**Product**
A sterile, single-use 35 mm glass-bottom cell culture dish with a lid.

**Who needs it and why**
Imaging labs grow cells and watch them alive from below at high magnification. The floor of an ordinary plastic dish blurs these lenses.

**Must fit**
- Stage inserts for 35 mm dishes: base 35 to 38 mm across, body 10 to 12 mm high. The insert holds the lowest 5 mm.
- Objectives corrected for cover glass 0.16 to 0.19 mm thick, index about 1.52. Their front is 10 mm across and comes within 0.13 mm of the glass.

**Targets in use**
- Clear view at least 18 mm across, all of it within the objective's reach, and flat to 20 µm at 37 °C.
- Growth area at least 7.5 cm², glass included.
- 5 ml of medium with 3 mm free below the rim, and no leaks.
- Closed height at most 14 mm. Mass at most 4 g, as every dish becomes waste.
- Air exchange with the lid at any rotation, but no straight fall for dust.
- The lid comes off with one hand and does not pick up even an empty dish.
- At least 6 mm of wall free to grip with the lid on.
- Ten filled dishes stand in a stack. The lid survives a 10 N thumb press.

**Environment**
- Humid incubator at 37 °C; transport at -20 to 60 °C.
- Outside wiped with 70% ethanol.
- Materials that touch the sample meet USP Class VI.

**Business**
- 500,000 a year, in sterile bags of ten.
- Cost at most €0.60 per packed dish.
- The maker is a moulder of disposable labware. It cuts no glass and has no labour for hand trimming.

**Design reasoning**

**What the lens and the hand demand**

The loads are small. A filled dish weighs about 0.08 N, so the lowest lid in a stack of ten carries 9 × 0.08 = 0.72 N. The thumb press of 10 N sizes the lid. Heat sizes the joint between glass and plastic. The objective sets the underside to hundredths of a millimetre.

**Design decisions**

1. **A glass window in a plastic floor.** A floor all of glass would need a pane of about 34 mm, twice the area of a 24 mm one, for a view nobody asked for. The cost aim speaks against it. I buy a stock 24 mm round cover slip, No. 1.5 to ISO 8255-1, index 1.523, since the maker cuts no glass. The window is 20.5 mm across. That is only 3.3 cm², so the plastic floor round it must grow cells too and is plasma treated.

2. **Glass under the floor, not on top of it.** If the glass lay on the floor, the 10 mm objective would have to enter the 20.5 mm hole. Its axis could then move only 5.25 mm off centre, a view of 10.5 mm. From below, the glass sits in a shallow seat and the lens can pass under the surrounding floor.

3. **A seat 0.4 mm deep.** Adhesive (0.15 mm) and glass (0.175 mm) leave the glass 0.075 mm inside the floor's underside. The lens at 0.13 mm clears that floor by 0.055 mm. A seat 0.5 mm deep would make the lens strike the floor near the edge of the view; one 0.3 mm deep would leave the glass 0.025 mm proud.

4. **A soft bond that is both seal and mount.** Polystyrene grows about 63 millionths per kelvin more than the glass. From 22 to -20 °C the glass edge slips 63e-6 × 12 mm × 42 K = 0.032 mm, a shear of 21% in 0.15 mm of adhesive. Light-curing silicone of about 30 Shore A takes this at under 0.1 MPa. A rigid adhesive would pass the movement to the thin glass and bow it. The bond is 1.75 mm wide on the glass and runs to the window's sharp edge, so no crevice opens into the well. A 0.5 mm gutter round the glass takes the surplus.

5. **A low foot with a gap.** A rib 0.2 mm high on a 32.4 mm circle holds the glass 0.275 mm off the bench. At the edge of the 18 mm view the lens reaches a radius of 14 mm; the foot begins beyond 15.7 mm. A 27° gap lets air under the dish and houses the gate mark.

6. **Body 10.8 mm high, base 35.2 mm.** A base of 35.0 mm would stand on the stage insert's lower limit, and scatter in shrinkage, about 0.003 × 35 = 0.1 mm, could take it below. The well takes 0.25 ml. The other 4.75 ml over about 9.0 cm² stand 5.3 mm above the floor, 4.3 mm under the rim. The wall is 0.85 mm, the floor 1.0 mm and the lid 0.8 mm. At 1.2 mm throughout, the product would weigh about 4.2 g and miss its limit.

7. **A loose lid on three lugs.** An empty body weighs only 0.017 N, so a click or friction fit that gripped harder would lift it with the lid. The lid therefore rests by its weight. A flat lid straight on the rim would close the air path. Three lugs cannot rock, and they keep the ceiling 0.3 mm above the rim, an opening of about 107 × 0.3 = 32 mm². Air must rise inside the skirt to reach it, which falling dust cannot do.

8. **A short skirt.** The lid covers the top 2.9 mm of wall. A lid with its top face 6 mm above its lower edge would leave less than 6 mm to grip. The skirt has 0.5 mm of play each way and flares at its lower edge to find the rim.

9. **A lid wall of 0.8 mm.** For 10 N on a thumb pad of 5 mm radius, a disc supported all round its edge sees about 20 MPa. At 0.5 mm it would see about 51 MPa, above polystyrene's strength of roughly 40 MPa.

10. **A stacking ring that locates but does not lock.** The ring on the lid is 0.6 mm high and 35.7 mm inside at its root. The next base drops 0.4 mm into it with 0.3 mm of play each way. A locking ring of 2.5 mm would bring the closed height to 14.4 mm.

**Making**

- **Dish and lid:** clear medical polystyrene, injection moulded. At 500,000 a year two polished hot-runner tools are justified. Polystyrene is cheap, clear, good for cells once treated, and bears irradiation.
- **What moulding asks:** 3° of draft on the walls, 10° on ribs and lugs, and no undercuts. The dish parts at the rim's outer edge, the lid at the skirt's lower edge.
- **Gates:** valve gates on pads 1.2 mm across and 0.1 mm high, in the gaps of foot and ring. The marks bear on nothing and need no trimming.
- **Bond ring:** 24 µl dispensed as a closed bead. The gutter has room for 7 µl more before adhesive reaches the glass's outer face.
- **Bought:** the cover slip, washed and sorted for thickness.

**Assembly**

1. Blow the mouldings clean and plasma treat the dish, seat included.
2. Lay the dish upside down and dispense the bead.
3. Centre the glass with a vacuum head that stops on the floor round the seat. Scatter in glass thickness then goes into the adhesive, not into the lens clearance.
4. Cure by light through the glass before letting go.
5. Inspect the bond by camera; test samples for leaks and flatness.
6. Turn the dish upright, add the lid, bag in tens, seal and irradiate.

**Check against the brief**

- Stage insert: met, body 10.8 mm high, base 35.2 mm, and 35.7 mm at 5 mm up. With 0.1 mm lost to scatter in shrinkage, the base is still 0.1 mm above the lower limit. This is to be tested on mouldings before release.
- Glass: met, 0.16 to 0.19 mm, index 1.523.
- Clear view: met, 20.5 mm. Lens reach at the edge of the 18 mm view: to be tested, since the nominal 0.055 mm to spare must cover the floor's flatness and the placing of the glass.
- Flatness at 37 °C: to be tested; I estimate 3 to 6 µm of doming.
- Growth area: met, about 8.5 cm² inside the floor's corner radius.
- 5 ml with 3 mm free: met, 4.3 mm.
- Leaks: to be tested. The bond is the only liquid seal and all that holds the glass.
- Closed height: met, 12.5 mm. Mass: met, 3.1 g.
- Air and dust: met in layout, at any rotation. Evaporation is to be tested.
- Lid removal: met with a dry rim, 0.013 N and no snap or tight fit. Whether condensate makes the lid cling is to be tested.
- Grip: met, 7.6 mm.
- Stack of ten: met. With all play to one side, the common weight of the nine upper dishes sits 5 × 0.8 = 4.0 mm off the lowest dish's axis. The nearest side of the triangle between its lid's lugs is about 8.7 mm out. A sideways knock can still topple it.
- Thumb press: to be tested, since support on three lugs raises the 20 MPa.
- Temperature and ethanol: to be tested on bonded dishes.
- USP Class VI: the adhesive is a Class VI grade; the finished dish is to be tested.
- Sterility: not shown yet. The radiation dose must be validated on sealed bags of ten.
- Cost: not costed. Before release, mouldings, tools, slip, adhesive, bonding, bagging and irradiation must be added up against the €0.60 per packed dish. The stock slip, thin walls, trim-free gates and single adhesive joint serve it.

The loose lid seals nothing, so a tipped dish spills. Polystyrene also rules out autoclaving and solvents such as acetone.

design.py (build123d, millimetres) builds the pieces and their assembly, and ends with product, the parts list, where each made piece names the folder of its shop programs. Its other words: bodies: what moves as one, the first standing still; joins: how the copies of a body hold; joints: a tree, each at 0 in the pose drawn; loose: taken away before the rest moves; stops: copies that meet at the end of a range; order: each copy with the way it comes from, and how far; show: about six seconds of the product at work; in_place: wound, tied or threaded where it sits; carries: the load of its use; yearly: how many are made in a year; spec: the ratings, loads, sizes and flows of such a product; turn: leaves its place by turning; tolerances: datums, sizes and fits that matter, by piece.

FILE: design.py
from math import radians, tan

from build123d import *


# Dish
BASE_D, DISH_H = 35.2, 10.8  # "dish 35": sits in stage holders for 35 mm dishes; 0.2 over their least, for scatter in shrinkage
DRAFT = 3
WALL = 0.85
FLOOR = 1.0
FLOOR_FILLET = 0.4
BASE_FILLET = 0.1  # crisp, so that the wall catches in the ring of the lid below
FOOT_D, FOOT_W, FOOT_H, FOOT_GAP = 32.4, 0.6, 0.2, 27  # diameter on the rib's centre line; the gap in degrees
WINDOW_D, WINDOW_SLOPE = 20.5, 25
SEAT_D = 25.0  # round the glass it leaves a gutter for surplus adhesive
SEAT_DEPTH, SEAT_FILLET = 0.4, 0.1  # sinks bond and glass under the floor's face
DISH_TURN = 136  # where the foot's gap points

# Cover glass and its bond
GLASS_D, GLASS_T = 24.0, 0.175  # ISO 8255-1 No. 1.5, 0.16 to 0.19 thick, for objectives corrected to 0.17 mm
BOND_T = 0.15  # soft, and all that the glass touches, so that the floor can grow with heat without it

# Lid
TOP_D, MOUTH_D, LID_H = 38.8, 39.6, 4.0
LID_WALL = 0.8
FLARE_H = 1.6
TOP_FILLET, CEILING_FILLET, KNEE_FILLET = 0.6, 0.4, 1.0
RING_D, RING_W, RING_H, RING_GAP = 36.3, 0.6, 0.6, 22  # as wide as the foot; takes the next dish's base in a stack
LUGS, LUG_W, LUG_TIP_R = 3, 0.9, 16.2
VENT = 0.3  # the lugs' height
LID_TURN = -93  # where the ring's gap and the first lug point

# Both mouldings
RIB_DRAFT = 10
EDGE_FILLET, ROOT_FILLET = 0.2, 0.2
PIP_D = 1.2  # the valve gates' pads, in the gaps of the foot and of the ring
PIP_H = 0.1  # lower than foot and ring, so that no gate mark bears

LID_LIFT = 12  # by hand, until it is well clear of the rim


def lean(height, angle=DRAFT):
    return height * tan(radians(angle))


RIM_R = BASE_D / 2 + lean(DISH_H - FOOT_H)
FLOOR_Z = FOOT_H + FLOOR
SEAT_Z = FOOT_H + SEAT_DEPTH
BOND_Z = SEAT_Z - BOND_T
GLASS_Z = BOND_Z - GLASS_T
CEILING_Z = LID_H - LID_WALL
LID_Z = DISH_H + VENT - CEILING_Z


def corners(sketch, *points):
    return [sketch.vertices().sort_by_distance(p)[0] for p in points]


def rib(d, width, z, height):
    """The section of a drafted ring on the face at z: root, crest, crest, root, outward."""
    crest = width - 2 * lean(abs(height), RIB_DRAFT)
    return [((d - width) / 2, z), ((d - crest) / 2, z + height), ((d + crest) / 2, z + height), ((d + width) / 2, z)]


def gap(face, d, height, angle):
    """The room that breaks a ring on this face and leaves it drafted ends."""
    with BuildPart() as room:
        with BuildSketch(face.offset(height)):
            Polygon((0, 0), (d, -lean(d, angle / 2)), (d, lean(d, angle / 2)), align=None)
        extrude(amount=-height, taper=RIB_DRAFT)
    return room.part


def pip(face, d):
    """The gate's pad, in the middle of that gap."""
    with BuildPart() as pad:
        with BuildSketch(face):
            with Locations((d / 2, 0)):
                Circle(PIP_D / 2)
        extrude(amount=PIP_H, taper=RIB_DRAFT)
    return pad.part


def make_dish():
    foot = rib(FOOT_D, FOOT_W, FOOT_H, -FOOT_H)
    base, rim = (BASE_D / 2, FOOT_H), [(RIM_R, DISH_H), (RIM_R - WALL, DISH_H)]
    floor_edge = (BASE_D / 2 - WALL + lean(FLOOR), FLOOR_Z)
    window_top = (WINDOW_D / 2 + lean(FLOOR_Z - SEAT_Z, WINDOW_SLOPE), FLOOR_Z)
    seat = [(SEAT_D / 2, SEAT_Z), (SEAT_D / 2 + lean(SEAT_DEPTH, RIB_DRAFT), FOOT_H)]
    with BuildPart() as dish:
        # From the window's sharp edge, which stops the wet adhesive, outward: seat, foot, wall, rim, and back along the floor
        with BuildSketch(Plane.XZ) as section:
            Polygon((WINDOW_D / 2, SEAT_Z), *seat, *foot, base, *rim, floor_edge, window_top, align=None)
            fillet(corners(section, seat[0]), SEAT_FILLET)
            fillet(corners(section, foot[0], foot[-1]), ROOT_FILLET)
            fillet(corners(section, base), BASE_FILLET)
            fillet(corners(section, *rim, window_top), EDGE_FILLET)
            fillet(corners(section, floor_edge), FLOOR_FILLET)
        revolve(axis=Axis.Z)
        # Gap in the foot, with the gate
        underside = Plane((0, 0, FOOT_H), x_dir=(1, 0, 0), z_dir=(0, 0, -1))
        add(gap(underside, FOOT_D, FOOT_H, FOOT_GAP), mode=Mode.SUBTRACT)
        add(pip(underside, FOOT_D))
    return dish.part


def make_lid():
    ring = rib(RING_D, RING_W, LID_H, RING_H)
    top, mouth = (TOP_D / 2, LID_H), (MOUTH_D / 2 - LID_WALL, 0)
    knee_r = TOP_D / 2 + lean(LID_H - FLARE_H)
    knee_in, knee_out = (knee_r - LID_WALL, FLARE_H), (knee_r, FLARE_H)
    ceiling_r = TOP_D / 2 - LID_WALL + lean(LID_WALL)
    with BuildPart() as lid:
        # Ceiling, flared skirt, and top with its stacking ring
        with BuildSketch(Plane.XZ) as section:
            Polygon((0, CEILING_Z), (ceiling_r, CEILING_Z), knee_in, mouth,
                    (MOUTH_D / 2, 0), knee_out, top, *reversed(ring), (0, LID_H), align=None)
            fillet(corners(section, top), TOP_FILLET)
            fillet(corners(section, knee_in, knee_out), KNEE_FILLET)
            fillet(corners(section, ring[0], ring[-1]), ROOT_FILLET)
            fillet(corners(section, mouth), EDGE_FILLET)
            fillet(corners(section, (ceiling_r, CEILING_Z)), CEILING_FILLET)
        revolve(axis=Axis.Z)
        # Gap in the ring, with the gate
        add(gap(Plane.XY.offset(LID_H), RING_D, RING_H, RING_GAP), mode=Mode.SUBTRACT)
        add(pip(Plane.XY.offset(LID_H), RING_D))
        # Vent lugs, which run out into the skirt
        lug_end_r = ceiling_r + LUG_W / 2 + EDGE_FILLET
        with BuildSketch(Plane.XY.offset(CEILING_Z)):
            with PolarLocations((LUG_TIP_R + lug_end_r) / 2, LUGS):
                SlotOverall(lug_end_r - LUG_TIP_R, LUG_W)
        extrude(amount=-VENT, taper=RIB_DRAFT)
    return lid.part


def make_cover_glass():
    with BuildPart() as glass:
        with BuildSketch():
            Circle(GLASS_D / 2)
        extrude(amount=GLASS_T)
    return glass.part


def make_bond_ring():
    # The cured adhesive runs from the window's edge, where it leaves no crevice, out into the gutter
    seat_corner = (SEAT_D / 2, BOND_T)
    with BuildPart() as bond:
        with BuildSketch(Plane.XZ) as section:
            Polygon((WINDOW_D / 2, 0), (SEAT_D / 2 + lean(BOND_T, RIB_DRAFT), 0), seat_corner, (WINDOW_D / 2, BOND_T), align=None)
            fillet(corners(section, seat_corner), SEAT_FILLET)
        revolve(axis=Axis.Z)
    return bond.part


if __name__ == "__main__":
    assembly = Compound(children=[
        Location((0, 0, 0), (0, 0, DISH_TURN)) * make_dish(),  # Dish-1
        Location((0, 0, BOND_Z)) * make_bond_ring(),  # Bond ring-1
        Location((0, 0, GLASS_Z)) * make_cover_glass(),  # Cover glass-1
        Location((0, 0, LID_Z), (0, 0, LID_TURN)) * make_lid(),  # Lid-1
    ])

LID_N, CLOSED_N = 0.013, 0.03  # weights of lid and closed dish; 5 ml of medium, 0.05 N more, are left out
CELSIUS = [-20, 60]  # what polystyrene ware bears for good; cells are kept at 37
LID_GRIP = [TOP_D / 2, 0, LID_Z + LID_H / 2]
DISH_GRIP = [BASE_D / 2 + lean(LID_Z / 2), 0, LID_Z / 2]

product = {
    "name": "Glass-bottom cell culture dish, 35 mm",
    "yearly": 500000,
    "pieces": {
        # The plasma treatment of growth face and seat and the irradiation in the bag are left out
        "Dish": {"folder": "dish", "material": "PS medical", "finish": "clear"},
        "Lid": {"folder": "lid", "material": "PS medical", "finish": "clear"},
        # A stock optical part, sold washed and sorted for thickness; glass of grade 3.3 has too low an index
        "Cover glass": {"bought": "cover slip 24 mm round, No. 1.5 to ISO 8255-1, D 263 M of index 1.523",
                        "material": "borosilicate glass", "finish": "clear", "grams": 0.2},
        # Light-curing silicone adhesive, USP class VI, about 30 Shore A (1 MPa)
        "Bond ring": {"folder": "bond_ring", "material": "silicone", "finish": "clear"},
    },
    "bodies": {"dish": ["Dish-1", "Bond ring-1", "Cover glass-1"], "lid": ["Lid-1"]},
    "joins": [["Bond ring-1", "Dish-1", "glue"], ["Cover glass-1", "Bond ring-1", "glue"]],
    # The lid lies on its lugs at any turn and comes right off; its 0.5 of side play has no joint
    "joints": [{"name": "lid", "type": "turn-slide", "on": "dish", "moves": "lid", "at": [0, 0, DISH_H],
                "axis": [0, 0, 1], "range": {"slide": [0, LID_LIFT], "turn": [-180, 180]}, "loose": True}],
    "stops": [{"joint": "lid.slide", "at": 0, "between": ["Lid-1", "Dish-1"]}],
    # A vacuum head centres the glass, stops on the floor round the seat, and so holds it level at BOND_T while light sets the bond
    # The dish lies upside down for adhesive and glass, and the adhesive cures only once the glass is on
    "order": [
        {"put": ["Dish-1"]},
        {"put": ["Bond ring-1"], "in_place": "poured"},
        {"put": ["Cover glass-1"], "from": [0, 0, -1], "travel": 5},
        {"put": ["Lid-1"], "from": [0, 0, 1], "travel": LID_LIFT},
    ],
    "show": [{"move": {"lid.slide": LID_LIFT}, "seconds": 2}, {"move": {"lid.turn": 360 / LUGS}, "seconds": 2},
             {"move": {"lid.slide": 0}, "seconds": 2}],
    "carries": [{"on": ["Lid-1"], "newtons": 0.75}],  # nine filled dishes, whose foot bears by the ring; taken on the whole lid
    "tolerances": {"Dish": {"datums": [[-FOOT_D / 2, 0, 0]],  # the seat's height over the foot sets the focus
                            "features": [{"at": [(WINDOW_D + SEAT_D) / 4, 0, SEAT_Z], "place": 0.07}]}},
    "spec": {
        "size": [MOUTH_D, MOUTH_D, LID_Z + LID_H + RING_H],
        "grams": 3.1,
        "mates": [["Dish-1", "dish 35"]],
        "wetted": ["Dish-1", "Cover glass-1", "Bond ring-1", "Lid-1"],  # the bond by its inner edge only; the lid takes condensate
        "meets": ["water", "ethanol"],  # culture medium, and a wipe with 70% ethanol
        "range_c": CELSIUS,
        "celsius": CELSIUS,
        "acts": [
            {"act": "lift from stack", "mate": "lid of the dish below", "grip": "Dish-1", "at": DISH_GRIP, "from": 0, "to": 5,
             "by": ["weight"], "curve": [[0, CLOSED_N], [5, CLOSED_N]], "source": "worked"},
            {"act": "plate lid off", "joint": "lid.slide", "from": 0, "to": LID_LIFT, "grip": "Lid-1", "at": LID_GRIP,
             "hold": "Dish-1", "by": ["weight"], "curve": [[0, LID_N], [LID_LIFT, LID_N]], "source": "worked"},
            {"act": "plate lid on", "joint": "lid.slide", "from": LID_LIFT, "to": 0, "grip": "Lid-1", "at": LID_GRIP,
             "hold": "Dish-1", "by": ["weight"], "curve": [[LID_LIFT, -LID_N], [0, -LID_N]], "source": "worked"},
            {"act": "lift", "mate": "bench", "grip": "Dish-1", "at": DISH_GRIP, "from": 0, "to": 20,
             "by": ["weight"], "curve": [[0, CLOSED_N], [20, CLOSED_N]], "source": "worked"},
            {"act": "set in stage holder", "mate": "stage holder", "grip": "Dish-1", "at": DISH_GRIP, "from": 5, "to": 0,
             "by": ["weight"], "curve": [[5, -CLOSED_N], [0, -CLOSED_N]], "source": "worked"},
        ],
    },
}
